**Product:** a battery-powered fixed-wing survey drone that takes off and lands vertically and carries a stabilised camera turret.

**Who needs it**
- Crop surveyors and field services who have no runway and work from a van.
- They also want to carry a 5 kg load, such as a sensor box or medical supplies.

**Volume**
- 60 a year.

**Size and mass**
- Span up to 2.8 m.
- One person takes it apart with hand tools. No piece is longer than 1.2 m.
- 8.4 kg ready to fly with battery and cameras, without payload.

**Flight**
- Hovers with 5 kg of payload. Peak thrust is at least 1.3 times the loaded weight.
- Cruises at 90 km/h for 25 minutes with full payload, after two minutes of hover in all.
- Stands 3 g at full mass, with everything it carries.
- Roll surfaces move 20° each way against 0.3 N m of air load.

**Must fit**
- Our battery pack: 210 × 90 × 70 mm, 2.7 kg, 22.2 V, 25.5 Ah. Steady draw is 3.3 kW.
- Payload boxes with four M4 screws on a 60 mm square, or 20 mm straps. Boxes are up to 120 mm long and 50 mm deep, and must clear the ground.

**Cameras**
- A daylight and a spectral camera, carried together.
- They turn all the way round, and tilt from 20° above the horizon to straight down.

**Landing**
- Touches down at 1 m/s on grass with full payload. Only the landing feet may touch the ground.

**Environment**
- 0 to 40 °C, crop dust and damp. No flight in rain.

## Design

**What has to be lifted**

My sum of pieces and leads comes to about 9.9 kg without payload, so I size for 14.9 kg, or 146 N. Four rotors then carry 36.5 N each. Three loads matter: this hover, a 3 g pull-up (438 N of lift), and a 1 m/s landing.

**One set of rotors or two**

Tilting the lift rotors forward for cruise would save a motor. But a propeller that hovers well has little pitch: 18 × 6.1 inch at 6,300 rpm advances 16 m/s, and cruise is 25 m/s. It would brake. So four fixed rotors lift, and a 14 × 10 inch pusher, which advances 33 m/s at 7,800 rpm, drives.

The power limit sets the rotor size. The chosen motor gives 45 N at 800 W, so hover takes 800 × (36.5/45)^1.5 = 584 W each, 2.3 kW in all. The lift controllers lose 60 W and the electronics take about 25 W, which makes 2.4 kW. The pusher's full 1 kW on top would make 3.42 kW in transition, about 4 % over the pack's 3.3 kW. So the autopilot must hold the pusher to 0.8 kW until the wing takes up weight, which makes 3.22 kW. So far it only holds the drives' draw to 150 A steady, or 3.33 kW, and to 240 A for seconds. Fifteen-inch propellers would need 18/15 times the hover power, and the total would reach 3.7 kW. Peak thrust is 55 N a motor. Drive is direct, with no reducer.

The booms stand 362 mm from the centreline. The lift discs, 229 mm in radius, then stay more than 70 mm from the pod's sides, and pass the disc of the pusher, which turns between the booms, by about 26 mm. The front discs end ahead of the wing and the rear ones begin at its trailing edge, so the wing doesn't block their wash. The payload plate hangs at x -110, 14 mm from the midpoint of the rotors, so 5 kg loads all four nearly alike.

**A wing that fits the van**

With a span of 2.5 m the wing has 0.555 m². At 25 m/s it needs a lift coefficient of 146/(0.5 × 1.2 × 25² × 0.555) = 0.70, which leaves room before the stall. Parted in the middle, each half would be 1.25 m long, over the limit, and the joint would sit inside the pod. I part it at 425 mm on each side instead. An outer panel with its projecting joiner is 1,025 mm long.

Carbon tubes take the bending. At 3 g the 20 × 16 mm main spar sees about 100 N m at the pod's side: 100,000/464 mm³ = 216 MPa. The 15.9 × 12 mm joiner sees 45 N m, or 170 MPa, and the 12 × 9 mm panel spar about 25 N m past the joiner's end, or 216 MPa. The tube bears about 600. A dowel behind the joiner sets the incidence. A sprung plate drops into a grooved pin and is released by a button under the wing.

**Shells for sixty aircraft**

Moulded carbon and glass laminate would be lighter, by about 0.9 kg as an estimate. It needs a mould for every form, and ribs, hinge lugs and servo seats bonded in afterwards. At 60 a year I choose sintered PA12, which makes all of these in one piece: 0.9 mm skins on the wing, 1.5 mm on the pod. It asks for ways out for loose powder, and for bonded, dowelled seams in each outer panel, since the chamber takes 380 mm. I accept the mass and report it below.

Metal goes where loads are concentrated. Front motor mounts and boom clamps are milled from 6061, coupling parts are turned from 7075, and flat plates are cut by laser. None of these needs a mould or a die.

**Booms and tail**

A 25 × 23 mm carbon tube runs from each front mount through the wing to a coupling behind it. The main spar passes through this tube, which fixes its angle and takes its load. The worst case in flight is 55 N from the rear rotor at 389 mm plus about 30 N of tail load at 723 mm: 43 N m. The spar hole leaves 286 mm³, so 150 MPa.

At the coupling a spigot is clocked by a dowel and drawn home by a threaded collar. The dowel enters 3.5 mm before the electrical contacts, so they never meet turned.

The tail is an inverted V. A level tailplane with two fins would want three moving surfaces; the V needs two and ties the boom ends into a frame.

**Control surfaces**

Each has a metal-geared, ball-raced servo with 0.35 N m rated and 0.7 N m peak. Arm and horn on the ailerons are both 17 mm, so the full torque reaches the hinge, against 0.3 N m required. The ruddervators are smaller and are driven directly.

**Camera turret**

Two direct-drive motors carry a 114 mm ball on four rubber mounts. A ball of about 0.3 kg that is 5 mm out of balance needs 0.015 N m; the tilt motor gives 0.05. The pan motor has a slip ring. The ball's far side runs on a 6802 bearing, and a screw in a groove stops the tilt before the camera lead is strained.

**Landing**

A sprung 7075 bow, 5 mm thick, holds the ball 31 mm above the feet in a level touchdown. I estimate 8 to 15 mm of stroke. The aircraft then sits back on two tail skids, 11.5° nose up. The pusher's disc reaches 11 mm below the feet, so it starts only in the air, and its controller parks the blades level before landing.

**Power and leads**

The pack feeds a fused board over the battery, with a 175 A main fuse. The regulators for controls and radio are fed ahead of that fuse, so a failed drive leaves them alive. Motor leads run inside wing and booms. Each lift controller lies on metal under its motor, in the rotor's wash: 15 W from 110 cm² at 50 W/m²K makes 27 K.

**Assembly and service**

The spar goes through the pod, then the centre wings with their boom tubes are bonded on. Mounts, couplings, rear booms, tail, pusher and gear follow. The avionics deck slides in through the open nose, and the autopilot comes out through the top hatch. The battery slides in after them, and the nose with its turret shuts it in. Outer wings and propellers go on last. In the field, the wings come off by a button, the booms by a collar with a set screw, and the tail by two M3 screws a side.

**Check against the brief**

- Mass 8.4 kg: missed, at about 9.9 kg. Laminate shells alone wouldn't close the gap. They would bring it to about 9.0 kg and need a mould for every form. Is that worth it to you, or can you accept the mass?
- Span 2.8 m: met, 2.5 m. Longest piece 1.2 m: met, 1,025 mm for an outer panel; the centre body reaches about 1,185 mm if its propellers are left across. Hand tools: met.
- Hover with 5 kg: met on the motor's ratings; peak thrust is 220/146 = 1.5 times the weight, against 1.3.
- Draw of 3.3 kW: met in steady hover, with 2.4 kW, and in cruise, with 1 kW. Not yet shown in transition: the pusher's limit of 0.8 kW must be set in the autopilot, and the 3.22 kW measured with the servos working.
- Cruise for 25 minutes: to be tested. Two minutes of hover leave 485 Wh, or about 28 minutes at the pusher's full 1 kW if the pack is emptied. Whether 1 kW holds 90 km/h depends on drag I haven't measured.
- 3 g: met in the carbon tubes; the printed ribs, the payload's posts, the battery's rails, the turret's mounts and the bonded seams are to be tested.
- Roll surfaces: met, 20° each way with 0.35 N m rated against 0.3 N m.
- Battery pack: met, in a tunnel 95 mm wide.
- Payload box: fixings met, with four M4 nuts on a 60 mm square and slots for 20 mm straps. Ground clearance met when parked, where its rear lower edge stands about 15 mm off the ground before the bow sags. As the tail drops after a hard landing: to be tested.
- Cameras: motion met, 30° up to 90° down with endless pan. The view above the horizon is missed in part, since the nose stands in it ahead and the belly behind. A turret hung lower on longer legs would see more, at the cost of mass and drag. Do you need that view, or is it enough to turn the aircraft's side to the target, where the disc of a front rotor crosses the view from about 14° up, and a boom at about 18°?
- Landing: to be tested, both the bow's stroke and the parking of the pusher. I have yet to work out the load on the booms when the tail drops onto its skids.
- Heat: about 67 °C at the controllers on a 40 °C day, to be tested. Dust and damp: to be tested. The hatch is sealed, but the motors, the gap round the turret and the pod's rear vents are open, so the power board needs a protective coating that the model lacks. Cold: the pack's energy and voltage at 0 °C must be measured under load.

Two weak spots remain. Changing the battery means undoing four screws and taking off the nose. And the loss of one lift rotor in hover loses the aircraft. Since it could fall on someone, it may hover and change to or from cruise only over ground kept clear of people, out to where it could drift as it falls. The manual must give that distance before release. I haven't worked it out yet: it depends on the greatest height and speed in hover and transition, on the wind, and on how far the aircraft glides or tumbles with one rotor dead. The model still has the sintered shells with their excess mass, and the turret's blocked view.

design.py (build123d, millimetres) builds the pieces and their assembly, and ends with product, the parts list, where each made piece names the folder of its shop programs. Its other words: bodies: what moves as one, the first standing still; joins: how the copies of a body hold; joints: a tree, each at 0 in the pose drawn; stops: copies that meet at the end of a range; loops: pins that close a linkage; springs: their two ends; cables: drawn only; order: each copy with the way it comes from, and how far; show: about six seconds of the product at work; carries: the load of its use; yearly: how many are made in a year; spec: the ratings, loads, sizes and flows of such a product; drives: what moves each axis; tools: tool points with their payload; balances: it walks, flies, swims or balances. Part 1 of 5:

FILE: design.py
"""Twin-boom VTOL survey drone: four lift rotors, a pusher, ailerons, an inverted V-tail and a ball gimbal.

Aircraft coordinates: x forward from the wing's leading edge, y to the left, z up from the boom axes.
Handed pieces are drawn for the left side and mirrored.
"""
import math
from bisect import bisect
from collections import namedtuple
from functools import cache

from build123d import *


SIDES = {"Left": 1, "Right": -1}
BOND, PRINT_BOND = 0.05, 0.15  # glue line in a machined and in a printed seat
PLAY, SLACK = 0.3, 0.6  # between pieces that come apart; where a cut piece slides in a printed one
LEAD_IN = 0.5  # chamfer at the mouth of a socket and the end of a tube
INSERT_D, INSERT_BOSS, PILOT = 4, 9, 1.7  # M3 heat-set insert; pilot hole of a 2.2 tapping screw

# Pod: x, half width, bottom, top, fullness above, fullness below, height of the widest line
POD_ROWS = [(-338, 101, -68, -9, 2.0, 1.4, -23), (-322, 103, -74, -5, 2.0, 1.55, -23), (-286, 95, -85, 5, 2.0, 2.0, -22), (-225, 94, -99, 22, 2.1, 2.8, -21),
            (-150, 96, -104, 35, 2.2, 3.3, -21), (-80, 96, -104, 40, 2.2, 3.3, -22), (-20, 95, -102, 40, 2.2, 3.2, -24),
            (40, 92, -99, 38, 2.3, 3.0, -27), (100, 86, -92, 32, 2.3, 2.7, -30), (150, 78, -85, 22, 2.3, 2.5, -32),
            (200, 64, -76, 9, 2.2, 2.3, -33), (240, 46, -66, -5, 2.1, 2.1, -35), (262, 31, -58, -15, 2.0, 2.0, -36),
            (274, 18, -50, -23, 2.0, 2.0, -36), (280, 8, -43, -29, 2.0, 2.0, -36)]
POD_END, NOSE_SEAM, NOSE_TIP, NOSE_Z = POD_ROWS[0][0], 40, POD_ROWS[-1][0], POD_ROWS[-1][6]
POD_WALL, END_WALL, LIP_WALL, LIP_FROM, LIP_TO = 1.5, 3, 1.8, 30, 57
NOSE_SCREW_X, NOSE_SCREW_ANGLES, LIP_SCREW_X = 50, (55, 125, 190, 350), 34
BLANKS = [(170, 90), (215, 90), (84, 10), (84, 22), (84, 158), (84, 170)]  # x and angle of the screws that close the fixing points for other cameras
NOSE_CAMERA_AT, NOSE_CAMERA_D, NOSE_CAMERA_L = (278, -15, NOSE_Z), 11, 20
HATCH_X, HATCH_SIZE, HATCH_OPENING, HATCH_SCREW_X, HATCH_SCREW_ANGLE = -120, 124, (100, 112), 56, 66
GASKET_W, GASKET_T, GASKET_SEAT, HATCH_LEDGE = 3, 2, 1.4, 4.3  # foam, squeezed 30 %
REAR_ANTENNA_X, HATCH_ANTENNA_X, ANTENNA_HOLE, ANTENNA_FLAT, ANTENNA_WALL = -303, -92, 6.5, 2.7, 4  # SMA bulkhead sockets, in D holes
ANTENNA_ROWS = [(0, 5), (2, 6.5), (90, 6.2), (125, 3.6), (186, 2.6)]  # height, radius
ANTENNA_FOOT_D, ANTENNA_FOOT_T = 24, 1
BUTTON_X, BUTTON_D, GNSS_X, GNSS_D = -8, 12, 80, 38
PITOT_FOOT, PITOT_RISE, PITOT_BEND, PITOT_D = (19, 78, 6), 37, 14, 12
PITOT_BORE, PROBE_D, PROBE_SHANK, PROBE_L, STATIC_BACK, NIPPLE_R = 7, 4, 12, 40, 16, 1.7  # the static holes lie four diameters behind the tip
VENT_Y, VENT_Z = 65, -29  # cooling air enters round the gimbal and leaves beside the pusher

# Inside the pod
FRAME_XS, FRAME_TS, TUNNEL, RAIL_W, DECK_ROOM = (-12, -110, -205), (6, 2, 2), 47.5, 5, 66  # the first frame carries the gear
DECK_Z, DECK_T, DECK_FRONT, DECK_REAR, DECK_HALF, DECK_LEDGE = -13, 2, 55, -88, 62, 3  # the deck ends ahead of the spar, and slides out through the nose
DECK_SCREWS = [(-80, y) for y in (52, -52)]
TRAY_Z, TRAY_T, TRAY_FRONT, TRAY_REAR, TRAY_HALF, TRAY_TONGUE = -88, 1.5, 68, -140, 50, 24
BATTERY, BATTERY_X, STRAP_XS, STRAP_W, BATTERY_PAD = (210, 90, 70), -27, (15, -75), 20, (20, 30, 4)
BOARD, BOARD_X, BOARD_T, BOARD_CORNER, SPACER = (70, 120), -29, 2, 4, 8
BOARD_HOLES = [(x, side * y) for x, y in ((30, 43), (-16, 33)) for side in (1, -1)]
PILOT_PLATE, PILOT_X, PILOT_BOX, PAD_T = (48, 110), -145, (40, 60, 14), 4  # the plate lifts out through the hatch
PILOT_SCREWS = [(PILOT_X + x, y) for x in (14, -14) for y in (51, -51)]
PILOT_PORT_X, PILOT_PORT_YS, SERVO_RAIL_Y = 13, (11, 23), 17  # two rows of four sockets, and a servo rail for each side
RADIO, RADIO_AT, CRUISE_ESC, CRUISE_ESC_X, AIRSPEED, AIRSPEED_AT = (46, 32, 10), (31, -42), (64, 34, 16), -250, (18, 18, 9), (30, 34)
ESC_PROUD, ESC_LEDGE, ESC_COLLAR, ESC_LEAD_X = 4, 3, 8, 24  # the cruise controller's fins stand out of the belly, along the airstream
CABLE_WINDOWS, WINDOW_REACH = ((-74, 1), (-155, -1)), 110  # cable ways from pod to wing
GIMBAL_BOARD = (15, 40, 6)
COMPASS, COMPASS_AT = (18, 18, 5), (236, 0, -56)  # 160 from the nearest power lead
DSUB_AT, DSUB_FLANGE, DSUB_BODY, DSUB_SCREW, DSUB_GAP, BRACKET_T = (50, -72, -30), (53, 12.5, 1), (38, 10.5, 11), 23.5, 6.5, 6  # D-sub, shell size B

# Connectors: lengths of socket and plug, width, height, depth of the plug's nose; hole, pad and pitch of the solder eyes
Connector = namedtuple("Connector", "socket_l plug_l w h nose hole pad pitch")
QS10, XT90, XT60 = Connector(30, 28, 36, 17, 12, 7, 12, 18), Connector(19, 13, 21, 10.5, 9, 3.6, 8, 11), Connector(16, 13, 15.5, 8.2, 7, 2.8, 6.2, 7.2)
TAIL_PLUG = Connector(12, 10, 13, 7, 6, 1, 2, 2.5)
FUSE, FUSE_EYES, EYE_BACK = (46, 15, 14), (6, 12, 30), 4  # a socket reaches this far behind its eyes
# Places on the power board, from its middle; the controllers' sockets face aft, under the hatch
SOCKET_PAD, FUSE_PAD, LIFT_PADS, CRUISE_PAD = (17, 0), (3, 25), ((-28, 42), (-28, 22)), (-27, 0)
HARNESS_PAD, BUTTON_PAD, PAYLOAD_PAD = (-15, 54), (18, 55), (22, -55)

# Hard point for the payload, under the spar
PAYLOAD_X, PAYLOAD_Z, PAYLOAD_PLATE, PAYLOAD_SCREWS, PAYLOAD_SQUARE, PAYLOAD_BOSS, PAYLOAD_INSERT = FRAME_XS[1], -108, (76, 114), (60, 100), 60, 11, (4, 8)

# Landing gear
PITCH = 11.5  # nose up, on the ground
# The aircraft touches down level: the legs keep the camera ball off the ground through the leaf's whole stroke
GEAR_X, GEAR_Z, GEAR_T, GEAR_W, GEAR_TIP_W, GEAR_FLAT, GEAR_BEND, GEAR_ANGLE = FRAME_XS[0], -108.5, 5, 30, 15, 49, 48, 60
FOOT_R, FOOT_HALF, FOOT_L = 7, 3, 18  # radius of the cap's end, half of its straight, and its depth
GEAR_SCREWS, GEAR_PAD, SADDLE_TOP, NUT_SEAT = (32, 80), (44, 12, 2), -91, -97.5  # the leaf rocks on two pads
SKID_FRONT, SKID_X, SKID_Z, SKID_R, SKID_W = -895, -958, -10, 5, 5

# Wing: y, leading edge, trailing edge, thickness in % of the chord, rise
WING_ROWS = [(52, 14, -303, 16.4, 0), (68, 11, -296, 14.8, 0), (90, 7, -289, 13.3, 0), (120, 2, -282, 12.3, 0), (160, -2, -277, 12, 0),
             (250, -10, -271, 12, 0), (362, -20, -271, 12, 0), (425, -27, -275, 12, 0), (610, -54, -292, 12, 5),
             (780, -88, -308, 12, 9), (942, -130, -323, 12, 13), (1100, -185, -335, 11.5, 18), (1180, -226, -341, 11, 21),
             (1223, -260, -344, 11, 23), (1243, -294, -345, 11, 24), (1250, -322, -345, 11, 24)]
WING_ROOT, WING_JOINT, WING_TIP, JOINT_GAP = WING_ROWS[0][0], 425, WING_ROWS[-1][0], 0.2
PANEL_ROOT = WING_JOINT + JOINT_GAP
INCIDENCE, CAMBER, EDGE = 2.5, 2, 1.6  # degrees, % of the chord, thickness of a trailing edge
WING_SEAMS = (688, 942)  # bonded seams, since the printer's room is 380 long

# Inside the wing
SKIN, RIB, ROOT_RIB, LOAD_RIB, JOINT_RIB_T = 0.9, 1.2, 2, 3, 3
CENTRE_RIBS, NOSE_RIB, PANEL_RIBS, ROOM_END, REAR_WEB_X = (145, 285), 215, (520, 775, 860, 1030, 1120), 1205, -222
SPAR_X, SPAR_D, SPAR_BORE = -110, 20, 16
JOINER_D, JOINER_BORE, JOINER_FROM, JOINER_TO = 15.9, 12, 225, 615
PANEL_SPAR_D, PANEL_SPAR_ENDS = 12, ((-129, 433), (-222, 1075))
LOCK_X, LOCK_Z, DOWEL_X, DOWEL_Z, DOWEL_D, DOWEL_L, PLUG_X, PLUG_Z, PLUG = -68, -1.5, -182, -4, 6, 30, -153, -2, (18, 9, 10)
LOCK_PIN_D, LOCK_NECK_D, LOCK_T, LOCK_W, LOCK_BITE, LOCK_TRAVEL, LOCK_TOP, LOCK_BOTTOM, LOCK_BUTTON, LOCK_SHANK = 8, 5, 3, 14, 1.5, 2.2, 5, -9, (6, -14.5), 22
SPRING_D, SPRING_WIRE, SPRING_FITTED, SPRING_FREE, SPRING_COILS = 3, 0.35, 7.5, 9.5, 8
SEAM_DOWEL_D, SEAM_DOWEL_L, SEAM_DOWEL_BACK, AILERON_DOWEL_X = 3, 16, 10, -30  # a dowel clocks each bonded seam

# Control surfaces and servos
AILERON_FROM, AILERON_TO, HINGE_XS, AILERON_LUGS, AILERON_RANGE = 433, WING_SEAMS[1], (-208, -260), (30, 232, 480), 20
AILERON_POSE = {"Left": -3, "Right": 7}  # trailing edge up
RUDDER_X, RUDDER_FROM, RUDDER_LUGS, RUDDER_RANGE, RUDDER_POSE = -912, 46, (75, 318), 25, -12
HINGE_D, LUG_W, LUG_R, COVE_GAP, COVE_LIP = 3, 5, 3.6, 0.8, 0.5  # the lip ends at this share of the nose radius
GUIDE_LUGS, LUG_FLOAT = (AILERON_LUGS[1], RUDDER_LUGS[0]), 1.5  # one lug places each surface; the others have side room
ROD_SEAT, ROD_HOLE = 15, 4.5  # an aileron's rod is held by silicone at the wing joint, and is drawn out there; the tail's are bonded in the apex, and a fin slides off them
SERVO, SERVO_SHAFT, SERVO_LUG, SERVO_LUG_T = (30, 10, 29), 7, 7, 1.6
SERVO_SCREW_XS = (-SERVO_SHAFT - 3.5, SERVO[0] - SERVO_SHAFT + 3.5)
ARM_R, ARM_T, ARM_GAP, ARM_HUB, ARM_EYE = 17, 2.5, 2, 3.8, 2.3
SERVO_DRAW = ARM_T + PLAY  # a tail servo slides this far toward the foot, and then lifts out
SERVO_AHEAD, SERVO_ALONG, SERVO_DEPTH, SERVO_COVER, SERVO_COVER_AT, SERVO_COVER_SCREW = 44, 175, 8.5, (49, 66, 1), (-8, -15), 28
SERVO_RIB = (71, 25, LOAD_RIB)  # from the hinge line to the panel spar
PUSHROD_D, PUSHROD_BEND, PUSHROD_LEG, PUSHROD_THREAD = 2, 3, 9.2, 3.5  # M2

# Booms
BOOM_Y, BOOM_D, BOOM_BORE = 362, 25, 23
SEAT_D, PRINTED_SEAT_D = BOOM_D + 2 * BOND, BOOM_D + 2 * PRINT_BOND
FAIRING_R, FAIRING_FRONT, FAIRING_REAR = 16, 2, -293
ARM_SLOT, ARM_SLOT_XS, ARM_CROSSING, ARM_CROSSING_D, ARM_LAND, ARM_RELIEF_D = (30, 10), (-66, -176), -146, 6, 24, 29  # lead ways; glue lands in the fairing
BOOM_END, BOOM_PLUG_L, BOOM_PLUG_WALL = -860, 60, 1.2
GROMMET_D, PIN_SCREW, PIN_PITCH = 9, 2.5, 0.45  # M2.5 screws pin the bonded tubes
SLEEVE_D, SOCKET_L, SOCKET_SEAT, THREAD_D, THREAD_PITCH, THREAD_FROM, RELIEF = 31, 64, 38, 36, 1.5, 49, 3
PILOT_D, PILOT_L, FLANGE_D, FLANGE_T, SPIGOT_L, SPIGOT_SEAT, PLUG_D = 24, 14, 34, 7, 56, 12, 19
KEY_R, KEY_D, KEY_SEAT_D, KEY_L, KEY_PROUD, KEYWAY_W, KEYWAY_TO = 14.5, 2.5, 2.48, 16, 10, 3, 10.7  # the dowel enters 3.5 before the contacts; keyways clock the connector
BOOM_SOCKET_L, BOOM_PIN_L, POWER_PINS, SIGNAL_PINS = 15, 7, ((0, 4), (0, -4)), ((6, 1.6), (6, -1.6), (-6, 1.6), (-6, -1.6))
COLLAR_D, COLLAR_FROM, COLLAR_L, COLLAR_GRIP, THREAD_ROOT, SOCKET_PIN, SPIGOT_PIN, COLLAR_LOCK = 40, 47, 42, 31, 33.6, 9, 49, 28

# Tail
FIN_SLOPE, FIN_SPAN, APEX_R = 34, 340, 82
TAIL_FRONT, TAIL_REAR, TAIL_THICK = -788, -966, 10
FOOT_ROWS = [(-785, 15), (-795, 16), (-850, 16), (-900, 14), (-945, 9.5), (-968, 6)]  # x, radius
FIN_RIBS, FIN_SPAR_X, FIN_SPAR_D, FIN_SPAR_FROM, FIN_SPAR_TO, APEX_SCREW_Y, APEX_SCREW_Z = (140, 240), -835, 8, 20, 376, 358, -8.4
FOOT_SCREW_XS, FOOT_SEAT, FOOT_INSERT, FOOT_ROOM = (-808, -838), 17, (3, 6), (20, 32)  # two screws clamp each foot to its boom; room for the plug and its slack lead

# Rotors
Motor = namedtuple("Motor", "d height base_d bolt_circle bolt shaft bearing_d")
LIFT_MOTOR, CRUISE_MOTOR = Motor(60, 27, 48, 25, 3, 5, 11), Motor(60, 27, 48, 30, 4, 6, 13)  # 5212: a stator 52 across and 12 high
MOTOR_BASE, BEARING_W, SLOTS, POLES = 4, 5, 12, 14
LEAD_R, OUTLET_W = 19, 8  # leads leave by two windows in a motor's base, straight into a grommet
FRONT_X, REAR_X, CANT = 252, -499, 4
FRONT_SEAT, REAR_SEAT = 0, 17  # height of the motor's base over the boom axis
MOUNT_HALF, MOUNT_BACK, MOUNT_NECK, MOUNT_NECK_R, MOUNT_PINS, MOUNT_CLEAR_R = 16, -72, -38, 15.5, (-48, -63), 32.5
MOUNT_FLOOR, MOUNT_RIM, MOUNT_POCKET_D, MOUNT_LAND_R, MOUNT_WAY_D, MOUNT_WAY_Z, MOUNT_WAY_END, SHAFT_HOLE = 2, -13, 56, 3.5, 9, -7, -26, 10
# Each lift controller lies on the metal under its motor, in the rotor's wash: 15 W in hover, into 110 cm2 at 50 W/m2K, make 27 K
ESC, LID_T, LID_SCREW_Y, LID_THREAD = (44, 22, 6), 1.5, 26, 8
CLAMP_X, CLAMP_T, CLAMP_HALF, CLAMP_SCREW_Y, CLAMP_GAP, CLAMP_BOTTOM, PLATE_T, FEED_X = 32, 10, 19, 15.5, 1, 21, 2, 14
CLAMP_TOP, CLAMP_BORE = REAR_SEAT - PLATE_T, BOOM_D + 0.04
PIN_D, PIN_L, DRIVE_PIN_R, DRIVE_PIN_SEAT = 3, 10, 8, 4  # dowels that clock the rear motors on their booms, and the pusher on its motor
HUB_H, HUB_D, HUB_PILOT, HUB_SEAT, HUB_SCREW, PROP_T, CAP_T = 8, 22, 4, 4, 6, 8, 4  # 4 pilot, two M3 at 12
LIFT_POSE = (41, 135, 21, 140)  # front left, front right, rear left, rear right
PUSHER_Z, PUSHER_POSE, PUSHER_T, FIREWALL_T, FIREWALL_SCREWS = -40, 101, 12, 2, (18, 70)
# Blades of the 18 and 14 inch propellers, whose discs pass 26 apart: radius, chord, angle, thickness
LIFT_BLADE = [(7.8, 15, 0, 6.5), (24, 21, 11, 6), (52, 38, 21, 4.6), (88, 48, 17, 3.8), (128, 44, 12, 3), (176, 34, 9, 2.3), (213, 23, 7, 1.6), (18 * IN / 2, 10, 6, 1)]
PUSHER_BLADE = [(7.8, 15, 10, 8), (26, 20, 30, 7), (55, 31, 35, 5), (86, 37, 26, 4), (122, 32, 19, 3), (155, 23, 15, 2), (14 * IN / 2, 9, 13, 1.2)]

# Gimbal
BALL_X, BALL_Z, BALL_R, BALL_HALF, BALL_SEAM, BALL_WALL = 145, -119, 57, 38, 22, 1.5
PAN_POSE, TILT_POSE, TILT_RANGE = -25, 7, (-30, 90)
STOP_R, STOP_ANGLE, STOP_SPARE, STOP_GROOVE = 20, 210, 3, (4, 6.5)  # a screw in the yoke runs in a blind groove of the ball, and saves the camera lead
YOKE_R, YOKE_TOP, YOKE_BRIDGE, CHEEK_Y, CHEEK_T, CHEEK_COVER_R, CHEEK_SCREW_X, CHEEK_BOSS_Y, WELL_R = 58, 67, 46, 39, 3, 26, 20, 49, 60
WINDOW_D, WINDOW_T, WINDOW_WAYS = 37, 2, ((22, -11), (-21, 11))  # elevation and bearing of each window
Torquer = namedtuple("Torquer", "d stator rotor stator_circle rotor_circle")
PAN_MOTOR, TILT_MOTOR = Torquer(46, 7, 11, 30, 24), Torquer(35, 6, 11, 24, 16)
Camera = namedtuple("Camera", "side length lens_d lens_l y z")
DAY_CAMERA, SPECTRAL_CAMERA = Camera(28, 48, 22, 16, -9, 20), Camera(24, 34, 20, 15, 4, -21)
BALL_SCREWS, DAMPER_SQUARE, DAMPER_H, GIMBAL_PLATE, TRUNNION_CIRCLE = ((22, 32), (-22, -32)), 64, 15, 76, 23
BEARING_BORE, BEARING_D, TRUNNION_PILOT, TRUNNION_FLANGE, TRUNNION_BORE, TRUNNION_Y = 15, 24, 17, 29, 9, 45  # 6802
BEARING_SEAT = BEARING_D + 0.04  # bored after sintering, with room for retaining compound

UP, DOWN = (Align.CENTER, Align.CENTER, Align.MIN), (Align.CENTER, Align.CENTER, Align.MAX)
CUT, KEEP = Mode.SUBTRACT, Mode.INTERSECT

# ---------------------------------------------------------------- outer forms

def blend(rows, at):
    """The row at a value of the first column, on curves that pass through all rows and never overshoot them."""
    rates = [[(v - u) / (b[0] - a[0]) for u, v in zip(a, b)] for a, b in zip(rows, rows[1:])]
    slopes = [rates[0], *([2 * p * q / (p + q) if p * q > 0 else 0 for p, q in zip(a, b)] for a, b in zip(rates, rates[1:])), rates[-1]]
    k = min(max(bisect([row[0] for row in rows], at) - 1, 0), len(rows) - 2)
    step = rows[k + 1][0] - rows[k][0]
    t = (at - rows[k][0]) / step
    return [(1 + 2 * t) * (1 - t) ** 2 * a + t * (1 - t) ** 2 * step * p + t * t * (3 - 2 * t) * b + t * t * (t - 1) * step * q
            for a, b, p, q in zip(rows[k], rows[k + 1], slopes[k], slopes[k + 1])]


def stations(rows, start, end, count):
    """Places from start to end, at even steps along the outline that the first two columns give."""
    fine = [start + (end - start) * k / 400 for k in range(401)]
    outline = [blend(rows, at)[:2] for at in fine]
    run = [0]
    for a, b in zip(outline, outline[1:]):
        run.append(run[-1] + math.dist(a, b))
    return [blend(list(zip(run, fine)), run[-1] * k / (count - 1))[1] for k in range(count)]


def pod_point(x, angle, inset=0.0):
    """A point of the pod's skin, or inset inside it; angle runs from the left side over the top."""
    ahead, behind = blend(POD_ROWS, x + 0.5), blend(POD_ROWS, x - 0.5)
    _, half, bottom, top, above, below, mid = blend(POD_ROWS, x)
    c, s = math.cos(math.radians(angle)), math.sin(math.radians(angle))
    column, high, power = (3, top - mid, above) if s >= 0 else (2, mid - bottom, below)
    half -= inset * math.hypot(1, ahead[1] - behind[1]) * max(1, 2 / below) ** 3  # keeps the wall where the tail's flanks run to an edge
    high -= inset * math.hypot(1, ahead[column] - behind[column])
    reach = (abs(c) ** power + abs(s) ** power) ** (-1 / power)
    return Vector(x, half * reach * c, mid + high * reach * s)


def pod_plane(x, angle):
    """The plane that touches the pod's skin there, with z outward."""
    along = pod_point(x + 1, angle) - pod_point(x - 1, angle)
    around = pod_point(x, angle + 1) - pod_point(x, angle - 1)
    return Plane(pod_point(x, angle), x_dir=along, z_dir=around.cross(along))


def pod_section(x, inset=0.0):
    points = [pod_point(x, 270 + 15 * k, inset) for k in range(24)]
    return Wire([Edge.make_spline(points, periodic=True, parameters=list(range(25)))])


@cache
def pod_form(start, end, inset=0.0):
    return Solid.make_loft([pod_section(x, inset) for x in stations(POD_ROWS, start, end, max(round((end - start) / 20), 3) + 3)])


def foil_point(front, rear, thick, camber, u, inset=0.0):
    """x and z on a NACA four-digit section; u runs from 1 (trailing edge, above) over 0 (nose) to -1."""
    def on_skin(u):
        f = 1 - math.cos(u * math.pi / 2)
        half = thick / 20 * (0.2969 * math.sqrt(f) - 0.126 * f - 0.3516 * f ** 2 + 0.2843 * f ** 3 - 0.1036 * f ** 4)
        mean = camber / 100 * (1 - ((f - 0.4) / (0.4 if f < 0.4 else 0.6)) ** 2)
        return Vector(front - f * (front - rear), 0, mean * (front - rear) + math.copysign(half * (front - rear) + f * EDGE / 2, u))
    way = (on_skin(u + 0.001) - on_skin(u - 0.001)).normalized()
    return on_skin(u) + Vector(-way.Z, 0, way.X) * inset


def wing_point(y, u, inset=0.0):
    _, front, rear, thick, rise = blend(WING_ROWS, y)
    point = foil_point(front, rear, thick, CAMBER, u, inset)
    sweep = blend(WING_ROWS, y + 0.5)[1] - blend(WING_ROWS, y - 0.5)[1]
    x = point.X - inset * (math.hypot(1, sweep) - 1) * (1 - abs(u)) ** 4
    return Vector(x, y, point.Z + rise + x * math.tan(math.radians(INCIDENCE)))


def wing_skin(x, y, face):
    """The point of the upper (1) or lower (-1) skin over x, y."""
    _, front, rear, *_ = blend(WING_ROWS, y)
    return wing_point(y, face * math.acos(1 - (front - x) / (front - rear)) * 2 / math.pi)


def foil_wire(points):
    return Wire([Edge.make_spline(points, parameters=list(range(len(points)))), Edge.make_line(points[-1], points[0])])


def wing_section(y, inset=0.0, back=1.0):
    return foil_wire([wing_point(y, back * k / 12, inset) for k in range(-12, 13)])


@cache
def wing_form(start, end, inset=0.0):
    """The wing between two stations; with an inset, the room inside it, which stops short of the trailing edge."""
    return Solid.make_loft([wing_section(y, inset, 0.96 if inset else 1) for y in stations(WING_ROWS, start, end, 24)])


def tail_section(inset=0.0):
    back = 0.95 if inset else 1
    return Face(foil_wire([foil_point(TAIL_FRONT, TAIL_REAR, TAIL_THICK, 0, back * k / 12, inset) for k in range(-12, 13)]))


def pod_top(x):
    return blend(POD_ROWS, x)[3]


def wing_middle(x, y):
    return (wing_skin(x, y, 1) + wing_skin(x, y, -1)) / 2


def belly(x, y):
    """The plane that touches the wing's underside there, with z into the wing."""
    along, across = wing_skin(x + 5, y, -1) - wing_skin(x - 5, y, -1), wing_skin(x, y + 5, -1) - wing_skin(x, y - 5, -1)
    return Plane(wing_skin(x, y, -1), x_dir=along, z_dir=along.cross(across))


def block(x0, x1, y0, y1, z0, z1):
    return Solid.make_box(abs(x1 - x0), abs(y1 - y0), abs(z1 - z0), Plane((min(x0, x1), min(y0, y1), min(z0, z1))))


def slab(y0, y1):
    """All of the wing or fin between two stations."""
    return block(-1000, 100, y0, y1, -60, 60)


def rod(d, start, end):
    way = Vector(end) - Vector(start)
    return Solid.make_cylinder(d / 2, way.length, Plane(start, z_dir=way))


def peg(place, d, z0, z1):
    """A cylinder along the z axis of a place."""
    return place * Solid.make_cylinder(d / 2, z1 - z0, Plane.XY.offset(z0))


def lead_in(place, d):
    """The chamfer at the mouth of a bore that opens along the z axis of a place."""
    return place * Solid.make_cone(d / 2 - LEAD_IN, d / 2 + 2 * LEAD_IN, 3 * LEAD_IN, Plane.XY.offset(-2 * LEAD_IN))


def across(y):
    """A sketch plane across the span, with the aircraft's x and z as its own x and y; it faces inboard."""
    return Plane.XZ.offset(-y)


def circle_of(d, count=4, first=45):
    return [(d / 2 * math.cos(math.radians(first + 360 * k / count)), d / 2 * math.sin(math.radians(first + 360 * k / count))) for k in range(count)]


def corners(x, y):
    return [(i * x / 2, j * y / 2) for i in (1, -1) for j in (1, -1)]


def mirrored(place):
    """The same place on the right side, for a piece that is mirrored or is symmetric about its own XZ plane."""
    plane, flip = Plane(place), lambda v: Vector(v.X, -v.Y, v.Z)
    return Location(Plane(flip(plane.origin), x_dir=flip(plane.x_dir), z_dir=flip(plane.z_dir)))


def both(*places):
    return [*places, *map(mirrored, places)]


def right_hand(piece):
    with BuildPart() as other:
        add(piece)
        mirror(about=Plane.XZ, mode=Mode.REPLACE)
    return other.part


# ---------------------------------------------------------------- where things stand

FLIP, SPIN = Rot(180, 0, 0), lambda angle: Rot(0, 0, angle)
FORWARD, AFT, OUTBOARD, INBOARD = Rot(0, 90, 0), Rot(0, -90, 0), Rot(-90, 0, 0), Rot(90, 0, 0)  # where a piece's z points

FLOOR_WAY = Vector(math.sin(math.radians(PITCH)), 0, math.cos(math.radians(PITCH)))
HEIGHT = SKID_R - FLOOR_WAY.dot(Vector(SKID_X, 0, SKID_Z))
CRAFT = Pos(0, 0, HEIGHT) * Rot(0, -PITCH, 0)
GEAR_DROP = GEAR_Z - (FOOT_R - HEIGHT - FLOOR_WAY.X * (GEAR_X - FOOT_HALF)) / FLOOR_WAY.Z
GEAR_LEG = (GEAR_DROP - GEAR_BEND * (1 - math.cos(math.radians(GEAR_ANGLE)))) / math.sin(math.radians(GEAR_ANGLE))
GEAR = Pos(GEAR_X, 0, GEAR_Z)
GEAR_KNEE = Pos(0, GEAR_FLAT, -GEAR_BEND) * Rot(-GEAR_ANGLE, 0, 0) * Pos(0, 0, GEAR_BEND)  # where the leg begins, along its own y
GEAR_END = GEAR_KNEE * Pos(0, GEAR_LEG, 0) * OUTBOARD
GEAR_BOLTS = [Pos(GEAR_X + x, y, 0) for x, y in corners(*GEAR_SCREWS)]
PAYLOAD = Pos(PAYLOAD_X, 0, PAYLOAD_Z)
PAYLOAD_POSTS = [PAYLOAD * Pos(at) * FLIP for at in corners(*PAYLOAD_SCREWS)]
TRAY_STOP = BATTERY_X + BATTERY[0] / 2 + BATTERY_PAD[2] - 1  # the nose shuts the tray in, and squeezes its pad against the battery

NOSE_SCREWS = [Location(pod_plane(NOSE_SCREW_X, angle)) for angle in NOSE_SCREW_ANGLES]
LIP_SCREWS = [Location(pod_plane(LIP_SCREW_X, angle)) for angle in NOSE_SCREW_ANGLES[:2]]
BLANK_SCREWS = [Location(pod_plane(*at)) for at in BLANKS]
HATCH_SCREWS = [Location(pod_plane(HATCH_X + i * HATCH_SCREW_X, angle)) for i in (1, -1) for angle in (HATCH_SCREW_ANGLE, 180 - HATCH_SCREW_ANGLE)]
SPOT, INSERT_DEPTH = 0.15, POD_WALL + 0.3  # a screw's seat and an insert's top, under the skin
REAR_ANTENNA = Pos(REAR_ANTENNA_X, 0, pod_top(REAR_ANTENNA_X) + 2)
HATCH_ANTENNA = Pos(HATCH_ANTENNA_X, 0, pod_top(HATCH_ANTENNA_X) + 1) * Rot(0, -3, 0) * SPIN(180)
NOSE_ANTENNA = Pos(NOSE_TIP, 0, NOSE_Z) * FORWARD
NOSE_CAMERA = Pos(NOSE_CAMERA_AT) * FORWARD
BUTTON, GNSS = Location(pod_plane(BUTTON_X, 90)), Location(pod_plane(GNSS_X, 90))
PITOT = Pos(PITOT_FOOT) * Rot(PITOT_RISE - 90, 0, 0)
PITOT_HEAD = Pos(PITOT_BEND + 22, 0, 2 * PITOT_BEND) * FORWARD
FIREWALL = Pos(POD_END, 0, PUSHER_Z) * AFT
PUSHER = FIREWALL * Pos(0, 0, FIREWALL_T)
ESC_WINDOW = Location(pod_plane(CRUISE_ESC_X, 270))
ESC_BACK = ESC_WINDOW * Pos(0, 0, ESC_PROUD - CRUISE_ESC[2])
NOSE_SOCKET, NOSE_PLUG = Pos(DSUB_AT) * FORWARD, Pos(DSUB_AT) * Pos(DSUB_GAP + 2 * DSUB_FLANGE[2], 0, 0) * AFT

RIB_BACK = WING_JOINT - JOINT_RIB_T
LOCK = Pos(LOCK_X, RIB_BACK - (LOCK_T + PLAY) / 2, LOCK_Z)
PANEL_SPAR = [wing_middle(x, y) for x, y in PANEL_SPAR_ENDS]
SEAM_DOWELS = [Location(Plane(wing_middle(blend(WING_ROWS, y)[1] - SEAM_DOWEL_BACK, y), z_dir=PANEL_SPAR[1] - PANEL_SPAR[0])) for y in WING_SEAMS]

HINGE_ENDS = [wing_middle(x, y) for x, y in zip(HINGE_XS, (AILERON_FROM, AILERON_TO))]
HINGE_WAY, HINGE_L = (HINGE_ENDS[1] - HINGE_ENDS[0]).normalized(), (HINGE_ENDS[1] - HINGE_ENDS[0]).length
TRAILING = [(wing_point(y, 1) + wing_point(y, -1)) / 2 for y in (AILERON_FROM, AILERON_TO)]
HINGE_UP = (sum(HINGE_ENDS, Vector()) - sum(TRAILING, Vector())).cross(HINGE_WAY)
HINGE = Location(Plane(HINGE_ENDS[0], x_dir=HINGE_WAY.cross(HINGE_UP), z_dir=HINGE_UP))  # y runs along the hinge, x forward
AILERON_ROWS = [(along, (end - edge).cross(HINGE_WAY).length, (wing_skin(end.X, end.Y, 1) - end).length)
                for along, end, edge in zip((0, HINGE_L), HINGE_ENDS, TRAILING)]  # along the hinge, chord, nose radius
ROD_FROM, ROD_TO = (RIB_BACK + PLAY - AILERON_FROM) / HINGE_WAY.Y, HINGE_L - SLACK  # along the hinge
AILERON_DOWEL = Pos(AILERON_DOWEL_X, (WING_SEAMS[0] - (HINGE * Pos(AILERON_DOWEL_X, 0, 0)).position.Y) / HINGE_WAY.Y, 0) * OUTBOARD
SERVO_SPOT = (HINGE * Pos(SERVO_AHEAD, SERVO_ALONG, 0)).position
SERVO_FLOOR = belly(SERVO_SPOT.X + SERVO_COVER_AT[0], SERVO_SPOT.Y)
SERVO_LEAN = math.degrees(math.asin(SERVO_FLOOR.z_dir.dot(Plane(HINGE).x_dir)))
SERVO_RISE = SERVO_DEPTH - SERVO_FLOOR.to_local_coords(SERVO_SPOT).Z
SERVO_BAY = HINGE * Pos(SERVO_AHEAD, SERVO_ALONG, SERVO_RISE) * Rot(0, SERVO_LEAN, 0)  # on the servo's shaft, z square to the cover
WING_SERVO = SERVO_BAY * OUTBOARD * SPIN(180)
PUSHROD_L = math.hypot(SERVO_AHEAD, SERVO_RISE)
HORN = Pos(0, SERVO_ALONG, 0) * Rot(0, SERVO_LEAN, 0) * Pos(0, ARM_GAP, -ARM_R)

FIN = Pos(0, BOOM_Y, 0) * Rot(-FIN_SLOPE, 0, 0)  # the fin rises along its own -y
APEX_FROM = (BOOM_Y - APEX_R * math.sin(math.radians(FIN_SLOPE))) / math.cos(math.radians(FIN_SLOPE))
UPRIGHT = Rot(FIN_SLOPE, 0, 0)  # the aircraft's axes, seen from the fin
RUDDER_CHORD = RUDDER_X - TAIL_REAR
RUDDER_R = foil_point(TAIL_FRONT, TAIL_REAR, TAIL_THICK, 0, math.acos(RUDDER_CHORD / (TAIL_FRONT - TAIL_REAR)) * 2 / math.pi).Z
RUDDER_ROWS = [(-FIN_SPAN, RUDDER_CHORD, RUDDER_R), (0, RUDDER_CHORD, RUDDER_R)]
RUDDER = Pos(RUDDER_X, 0, 0)
TAIL_SERVO = RUDDER * Pos(0, 1 - RUDDER_FROM, 0) * INBOARD
FOOT_SCREWS = [Pos(x, 0, 0) * FLIP for x in FOOT_SCREW_XS]  # from the boom's axis downward
APEX_SCREW = Pos(FIN_SPAR_X, -APEX_SCREW_Y, APEX_SCREW_Z) * FLIP
TAIL_ROD_L = FIN_SPAN + ROD_SEAT - RUDDER_FROM - 9.5

BOOM = Pos(0, BOOM_Y, 0)
COUPLING = BOOM * Pos(FAIRING_REAR, 0, 0) * AFT  # its own x points up
SPIGOT = COUPLING * Pos(0, 0, SOCKET_L)
BOOM_FROM = FAIRING_REAR - SOCKET_L - SPIGOT_SEAT
ARM_FROM, ARM_TO = FAIRING_REAR - SOCKET_SEAT, FRONT_X + MOUNT_NECK
FRONT_MOUNT, REAR_MOUNT = (BOOM * Pos(x, 0, 0) * Rot(-CANT, 0, 0) for x in (FRONT_X, REAR_X))
LIFT_SEATS = both(FRONT_MOUNT * Pos(0, 0, FRONT_SEAT)) + both(REAR_MOUNT * Pos(0, 0, REAR_SEAT))
LIFT_STATORS = LIFT_SEATS[:2] + [seat * SPIN(90) for seat in LIFT_SEATS[2:]]
LIFT_ROTORS = [seat * SPIN(angle) for seat, angle in zip(LIFT_SEATS, LIFT_POSE)]
CLAMP_PIN = Rot(CANT, 0, 0) * FLIP  # in a clamp that leans with its motor, the dowel points plumb down

GIMBAL = Pos(BALL_X, 0, BALL_Z)
PAN = GIMBAL * SPIN(PAN_POSE)
TILT = PAN * Rot(0, TILT_POSE, 0)
GIMBAL_PLATE_Z = YOKE_TOP + PAN_MOTOR.rotor + PAN_MOTOR.stator
DAMPER_TOP = GIMBAL_PLATE_Z + PLATE_T + DAMPER_H
WINDOW_FACE = math.sqrt(BALL_R ** 2 - (WINDOW_D / 2 + 1) ** 2)
WINDOWS = [SPIN(bearing) * Rot(0, 90 - elevation, 0) * Pos(0, 0, WINDOW_FACE - WINDOW_T) for elevation, bearing in WINDOW_WAYS]
TILT_FACE = CHEEK_Y - TILT_MOTOR.stator - TILT_MOTOR.rotor
TILT_STOP = INBOARD * SPIN(STOP_ANGLE) * Pos(STOP_R, 0, TRUNNION_Y)


# ---------------------------------------------------------------- pod

def frame_sketch():
    """A pod frame in y and z: a tunnel for the battery, slots for its tray and for the deck, and the avionics bay above."""
    with BuildSketch() as frame:
        with Locations((0, -30)):
            Rectangle(220, 170)
        with Locations((0, TRAY_Z - 2.5)):
            Rectangle(2 * TUNNEL, 100, align=(Align.CENTER, Align.MIN), mode=CUT)
        with Locations((0, TRAY_Z)):
            Rectangle(2 * TRAY_HALF + SLACK, TRAY_T + SLACK, align=(Align.CENTER, Align.MIN), mode=CUT)
        with Locations((0, DECK_Z)):
            Rectangle(2 * DECK_HALF + SLACK, DECK_T + SLACK, align=(Align.CENTER, Align.MIN), mode=CUT)
            Rectangle(2 * (DECK_HALF - DECK_LEDGE), 100, align=(Align.CENTER, Align.MIN), mode=CUT)
        with Locations((0, DECK_Z + DECK_T + DECK_LEDGE)):
            Rectangle(2 * DECK_ROOM, 100, align=(Align.CENTER, Align.MIN), mode=CUT)
        with Locations((68, -45), (-68, -45)):
            SlotOverall(46, 26, rotation=90, mode=CUT)
    return frame.sketch


def antenna_hole(at):
    return peg(at, ANTENNA_HOLE, -9, 1) - at * block(-5, 5, ANTENNA_FLAT, 5, -ANTENNA_WALL, 2)


def cable_windows():
    with BuildSketch(Plane.XZ) as windows:
        with Locations(*CABLE_WINDOWS):
            SlotOverall(38, 16)
    return windows.sketch


def under_hatch(inset):
    return pod_form(HATCH_X - 80, HATCH_X + 80, inset)


def hatch_prism(length, width, radius):
    with BuildPart() as prism:
        with BuildSketch(Plane.XY.offset(5)):
            with Locations((HATCH_X, 0)):
                RectangleRounded(length, width, radius)
        extrude(amount=50)
    return prism.part


def gasket_prism(grow):
    return hatch_prism(HATCH_OPENING[0] + 2 * grow, HATCH_OPENING[1] + 2 * grow, 8 + grow)


def gear_gusset():
    """Leads the fore-and-aft moment of a leg from the rail up the frame"""
    with BuildSketch(Plane.XZ) as gusset:
        Polygon((GEAR_X - 44, TRAY_Z), (LIP_FROM - 2, TRAY_Z), (GEAR_X + FRAME_TS[0] / 2, DECK_Z - 1), (GEAR_X - 12, DECK_Z - 1), align=None)
    return gusset.sketch


def screw_seat(at):
    """Spot face and pilot hole of a tapping screw in a shell."""
    return peg(at, 4.8, -SPOT, 2) + peg(at, PILOT, -8, 0)


def controller_well(wall=0.0):
    """The well that the cruise controller is lowered into, fins first; with a wall, its collar as well"""
    grow = SLACK + wall
    with BuildPart() as well:
        with BuildSketch(Plane.XY.offset(-ESC_COLLAR)):
            RectangleRounded(CRUISE_ESC[0] + 2 * grow, CRUISE_ESC[1] + 2 * grow, grow)
        extrude(amount=ESC_COLLAR + ESC_PROUD + wall)
    return ESC_WINDOW * well.part


def make_pod():
    rail = TUNNEL + RAIL_W
    with BuildPart() as room:
        add(pod_form(POD_END, NOSE_SEAM, POD_WALL))
        add(block(POD_END + END_WALL, LIP_FROM, -120, 120, -120, 60), mode=KEEP)
        add(Solid.make_loft([Pos(x - NOSE_SEAM, 0, 0) * pod_section(NOSE_SEAM, POD_WALL) for x in (LIP_FROM, NOSE_SEAM + 1)], ruled=True))  # seat of the nose frame
        for x, thickness in zip(FRAME_XS, FRAME_TS):
            extrude(Plane.YZ.offset(x) * frame_sketch(), thickness / 2, both=True, mode=CUT)
        # Shelves under the deck and rails under the tray
        with BuildSketch(Plane.XY.offset(DECK_Z)):
            for side in SIDES.values():
                with Locations(((FRAME_XS[0] + FRAME_XS[-1]) / 2, side * (TUNNEL + 30))):
                    Rectangle(FRAME_XS[0] - FRAME_XS[-1], 60)
                with Locations(*[((a + b) / 2, side * 75) for a, b in zip(FRAME_XS, FRAME_XS[1:])]):
                    SlotOverall(74, 20, mode=CUT)
        extrude(amount=-POD_WALL, mode=CUT)
        for side in SIDES.values():
            add([block(TRAY_REAR, LIP_FROM - 2, side * TUNNEL, side * rail, -110, TRAY_Z), block(TRAY_REAR - 5, TRAY_REAR, side * (TUNNEL - 6), side * rail, -110, TRAY_Z + 4)], mode=CUT)
            extrude(Pos(0, side * rail, 0) * gear_gusset(), RIB + SLACK, dir=(0, -side, 0), mode=CUT)
        add([peg(Pos(x, y, DECK_Z), 8, -11, 0) for x, y in DECK_SCREWS + PILOT_SCREWS], mode=CUT)
        add([rod(SPAR_D + 5, (SPAR_X, side * (DECK_ROOM + 2), 0), (SPAR_X, side * 110, 0)) for side in SIDES.values()], mode=CUT)
        add(hatch_prism(HATCH_SIZE + 7, HATCH_SIZE + 7, 17) - under_hatch(HATCH_LEDGE), mode=CUT)
        add([peg(at, INSERT_BOSS, -8, 2) for at in HATCH_SCREWS], mode=CUT)
        add([peg(FIREWALL * Pos(at), INSERT_BOSS, -8, 0) for at in corners(*FIREWALL_SCREWS)], mode=CUT)
        add([peg(BUTTON, 26, -3, 2), peg(PITOT, PITOT_D + 9, -3, 12)], mode=CUT)
    with BuildPart() as pod:
        add(pod_form(POD_END, NOSE_SEAM))
        add(room.part, mode=CUT)
        # Saddles of the gear bow and posts of the payload plate, all on the rails
        with BuildSketch(Plane(GEAR).offset(GEAR_T / 2 + GEAR_PAD[2])):
            with GridLocations(0, GEAR_SCREWS[1] + 5, 1, 2):
                RectangleRounded(GEAR_PAD[0] + 2, 19, 3)
        extrude(amount=SADDLE_TOP - GEAR_Z - GEAR_T / 2 - GEAR_PAD[2])
        add([peg(at, PAYLOAD_BOSS, PAYLOAD_Z - TRAY_Z + 1, 0) for at in PAYLOAD_POSTS])
        # Hatch recess and opening
        add(hatch_prism(HATCH_SIZE + 2 * PLAY, HATCH_SIZE + 2 * PLAY, 14 + PLAY) - under_hatch(POD_WALL + BOND), mode=CUT)
        add(hatch_prism(*HATCH_OPENING, 8), mode=CUT)
        add(gasket_prism(GASKET_W + PLAY + 0.3) - under_hatch(POD_WALL + GASKET_SEAT), mode=CUT)
        add([peg(at, INSERT_D, -7, 2) for at in HATCH_SCREWS], mode=CUT)
        # Spar, cable ways to the wings, deck screws
        add(rod(SPAR_D + 2 * PRINT_BOND, (SPAR_X, -WINDOW_REACH, 0), (SPAR_X, WINDOW_REACH, 0)), mode=CUT)
        extrude(cable_windows(), WINDOW_REACH, both=True, mode=CUT)
        add([peg(Pos(x, y, DECK_Z), 2.3, -9, 1) for x, y in DECK_SCREWS + PILOT_SCREWS], mode=CUT)
        # Firewall seat and air outlets
        with BuildSketch(Plane(FIREWALL)):
            Circle(20.5)
            SlotCenterToCenter(2 * LEAD_R, GROMMET_D + 4, rotation=90)
            with Locations((VENT_Z - PUSHER_Z, VENT_Y), (VENT_Z - PUSHER_Z, -VENT_Y)):
                SlotOverall(24, 10, rotation=90)
        extrude(amount=-END_WALL - 0.5, mode=CUT)
        add([peg(FIREWALL * Pos(at), INSERT_D, -6, 1) for at in corners(*FIREWALL_SCREWS)], mode=CUT)
        # Well of the cruise controller, opened along the belly to leave a ledge under each outer fin
        add(controller_well(POD_WALL))
        add(controller_well(), mode=CUT)
        with Locations(ESC_WINDOW):
            Box(2 * CRUISE_ESC[0], CRUISE_ESC[1] - 2 * ESC_LEDGE, 2 * ESC_PROUD, align=UP, mode=CUT)
        # Gear bolts with pockets for their nuts, and the payload's inserts
        add([peg(at, 4.5, GEAR_Z, SADDLE_TOP) for at in GEAR_BOLTS], mode=CUT)
        with BuildSketch(Plane.XY.offset(NUT_SEAT)):
            with Locations(*GEAR_BOLTS):
                RegularPolygon((7 + PLAY) / 2, 6, major_radius=False)
        extrude(amount=SADDLE_TOP - NUT_SEAT, mode=CUT)
        add([peg(at, PAYLOAD_INSERT[0] + 1, -PAYLOAD_INSERT[1] - 2, 1) for at in PAYLOAD_POSTS], mode=CUT)
        add([peg(at, 4.8, -SPOT, 2) + peg(at, 2.5, -4, 0) for at in LIP_SCREWS], mode=CUT)
        # Seats of antenna, arming button and pitot mast
        add(peg(REAR_ANTENNA, ANTENNA_FOOT_D + 3, -ANTENNA_WALL - 3, 0))
        add([antenna_hole(REAR_ANTENNA), peg(REAR_ANTENNA, ANTENNA_FOOT_D + SLACK, 0, 4), peg(BUTTON, BUTTON_D + PLAY, -5, 2), peg(PITOT, PITOT_BORE + 1, -5, 1)], mode=CUT)
        add([peg(REAR_ANTENNA, 11, -9, -ANTENNA_WALL), peg(BUTTON, 22.4, -0.8, 2), peg(PITOT, PITOT_D + 2 * PRINT_BOND, 0, 14)], mode=CUT)
    return pod.part


def dsub_bracket(at):
    """A web from the pod's right side, with the window and pilot holes of one half of the nose's connector"""
    with BuildPart() as bracket:
        with BuildSketch(Plane(at)):
            with Locations((0, DSUB_FLANGE[1] / 2 + 1.5)):
                RectangleRounded(DSUB_FLANGE[0] + 6, 40, 3, align=(Align.CENTER, Align.MAX))
            Rectangle(DSUB_BODY[0] + SLACK, DSUB_BODY[1] + SLACK, mode=CUT)
            with Locations((DSUB_SCREW, 0), (-DSUB_SCREW, 0)):
                Circle(PILOT / 2, mode=CUT)
        extrude(amount=-BRACKET_T)
    return bracket.part


def make_nose_frame():
    """The lip that the nose slides over, bonded and screwed into the pod's mouth"""
    def lip(inset):
        seam = pod_section(NOSE_SEAM, inset)
        return Solid.make_loft([Pos(LIP_FROM - NOSE_SEAM, 0, 0) * seam, seam, pod_section(LIP_TO, inset + PLAY)], ruled=True)
    with BuildPart() as frame:
        add(lip(POD_WALL + PRINT_BOND))
        add(lip(POD_WALL + LIP_WALL) - dsub_bracket(NOSE_SOCKET), mode=CUT)
        add([peg(at, INSERT_BOSS, -8, -POD_WALL - 1) for at in NOSE_SCREWS])
        add([peg(at, INSERT_BOSS - 2, -POD_WALL - 1, -INSERT_DEPTH) for at in NOSE_SCREWS])  # pads that the screws clamp the nose on
        add([peg(at, 6, -7.5, -POD_WALL - 1) for at in LIP_SCREWS])
        add([peg(at, INSERT_D, -7, 0) for at in NOSE_SCREWS] + [peg(at, PILOT, -8, 0) for at in LIP_SCREWS], mode=CUT)
    return frame.part


def make_nose():
    posts = [GIMBAL * Pos(x, y, DAMPER_TOP) for x, y in corners(DAMPER_SQUARE, DAMPER_SQUARE)]
    with BuildPart() as room:
        add(pod_form(NOSE_SEAM - 1, NOSE_TIP - ANTENNA_WALL, POD_WALL))
        add(peg(GIMBAL, 2 * (WELL_R + POD_WALL), 0, YOKE_TOP - 6), mode=CUT)
        add([peg(at, INSERT_BOSS, 0, 70) for at in posts], mode=CUT)  # gimbal posts
        add(peg(GNSS, GNSS_D + 4, -6, 3), mode=CUT)
        add([dsub_bracket(NOSE_PLUG), peg(Pos(COMPASS_AT), COMPASS[0], -20, 0)], mode=CUT)  # connector's bracket and compass pad
        add(block(TRAY_STOP, BALL_X - WELL_R + 1, -BATTERY_PAD[1] / 2 - 1, BATTERY_PAD[1] / 2 + 1, -110, TRAY_Z + BATTERY_PAD[0] + 6), mode=CUT)  # stop of tray and battery
        add([peg(at, 6, -7, 2) for at in BLANK_SCREWS] + [peg(NOSE_CAMERA, NOSE_CAMERA_D + 3, -14, 2)], mode=CUT)
    with BuildPart() as nose:
        add(pod_form(NOSE_SEAM + 0.1, NOSE_TIP))
        add(room.part, mode=CUT)
        add(peg(GIMBAL, 2 * WELL_R, 0, YOKE_TOP), mode=CUT)
        add([peg(at, INSERT_D, -1, 6) for at in posts], mode=CUT)
        add([peg(GNSS, GNSS_D + 2 * PRINT_BOND, -3, 3), antenna_hole(NOSE_ANTENNA)], mode=CUT)
        add(peg(GNSS, GNSS_D - 6, -8, 0), mode=CUT)
        add([*map(screw_seat, BLANK_SCREWS), peg(NOSE_CAMERA, NOSE_CAMERA_D + 2 * PRINT_BOND, -15, 3)], mode=CUT)
        with Locations(*[at * Pos(0, 0, -SPOT) for at in NOSE_SCREWS]):
            Cylinder(3.2, 2, align=UP, mode=CUT)
            Cylinder(1.7, 6, mode=CUT)
    return nose.part

def make_hatch():
    with BuildPart() as hatch:
        add(pod_form(POD_END, NOSE_SEAM))
        add(hatch_prism(HATCH_SIZE, HATCH_SIZE, 14), mode=KEEP)
        add(under_hatch(POD_WALL), mode=CUT)
        with Locations(HATCH_ANTENNA):
            Cylinder(7, ANTENNA_WALL, align=DOWN)
        add(antenna_hole(HATCH_ANTENNA), mode=CUT)
        with Locations(*[at * Pos(0, 0, -SPOT) for at in HATCH_SCREWS]):
            Cylinder(3.2, 2, align=UP, mode=CUT)
            Cylinder(1.7, 6, mode=CUT)
    return hatch.part


def make_hatch_gasket():
    """Foam tape round the opening, at its free thickness"""
    with BuildPart() as gasket:
        add(gasket_prism(GASKET_W + PLAY))
        add(gasket_prism(PLAY), mode=CUT)
        add(under_hatch(POD_WALL + GASKET_SEAT - GASKET_T), mode=KEEP)
        add(under_hatch(POD_WALL + GASKET_SEAT), mode=CUT)
    return gasket.part


def make_pitot_mast():
    with BuildPart() as mast:
        with BuildLine(Plane.XZ):
            FilletPolyline((0, 0), (0, 2 * PITOT_BEND), (PITOT_HEAD.position.X, 2 * PITOT_BEND), radius=PITOT_BEND)
        with BuildSketch():
            Circle(PITOT_D / 2)
            Circle(PITOT_BORE / 2, mode=CUT)
        sweep()
        chamfer(mast.faces().sort_by(Axis.X)[-1].outer_wire().edges(), 1.5)
    return mast.part


# ---------------------------------------------------------------- wing

def rib(y, thickness=RIB, windows=((0.07, 0.22), (0.47, 0.6), (0.84, 0.88))):
    """A rib from y outboard, with windows between the given shares of the chord for leads and loose powder."""
    _, front, rear, *_ = blend(WING_ROWS, y)
    with BuildPart() as web:
        add(slab(y, y + thickness))
        for shares in windows:
            xs = [front - share * (front - rear) for share in shares]
            ends = [(wing_middle(x, y), (wing_skin(x, y, 1) - wing_skin(x, y, -1)).length) for x in xs]
            size = max(min(depth for _, depth in ends) - 7, 4)
            (a, _), (b, _) = ends
            with BuildSketch(across(y)):
                SlotCenterPoint(((a.X + b.X) / 2, (a.Z + b.Z) / 2), (a.X, a.Z), size)
            extrude(amount=-thickness, mode=CUT)
    return web.part


def joint_holes(y0, y1):
    """Dowel bore and plug pocket at the wing joint."""
    half_x, half_z = (size / 2 + PRINT_BOND for size in PLUG[:2])
    return [rod(DOWEL_D + 2 * PRINT_BOND, (DOWEL_X, y0, DOWEL_Z), (DOWEL_X, y1, DOWEL_Z)), block(PLUG_X - half_x, PLUG_X + half_x, y0, y1, PLUG_Z - half_z, PLUG_Z + half_z)]


def joint_bosses(y0, y1):
    return [rod(DOWEL_D + 5, (DOWEL_X, y0, DOWEL_Z), (DOWEL_X, y1, DOWEL_Z)),
            block(PLUG_X - PLUG[0] / 2 - 1.5, PLUG_X + PLUG[0] / 2 + 1.5, y0, y1, PLUG_Z - PLUG[1] / 2 - 1.5, PLUG_Z + PLUG[1] / 2 + 1.5)]


def along_boom(d, x0, x1):
    return rod(d, (x0, BOOM_Y, 0), (x1, BOOM_Y, 0))
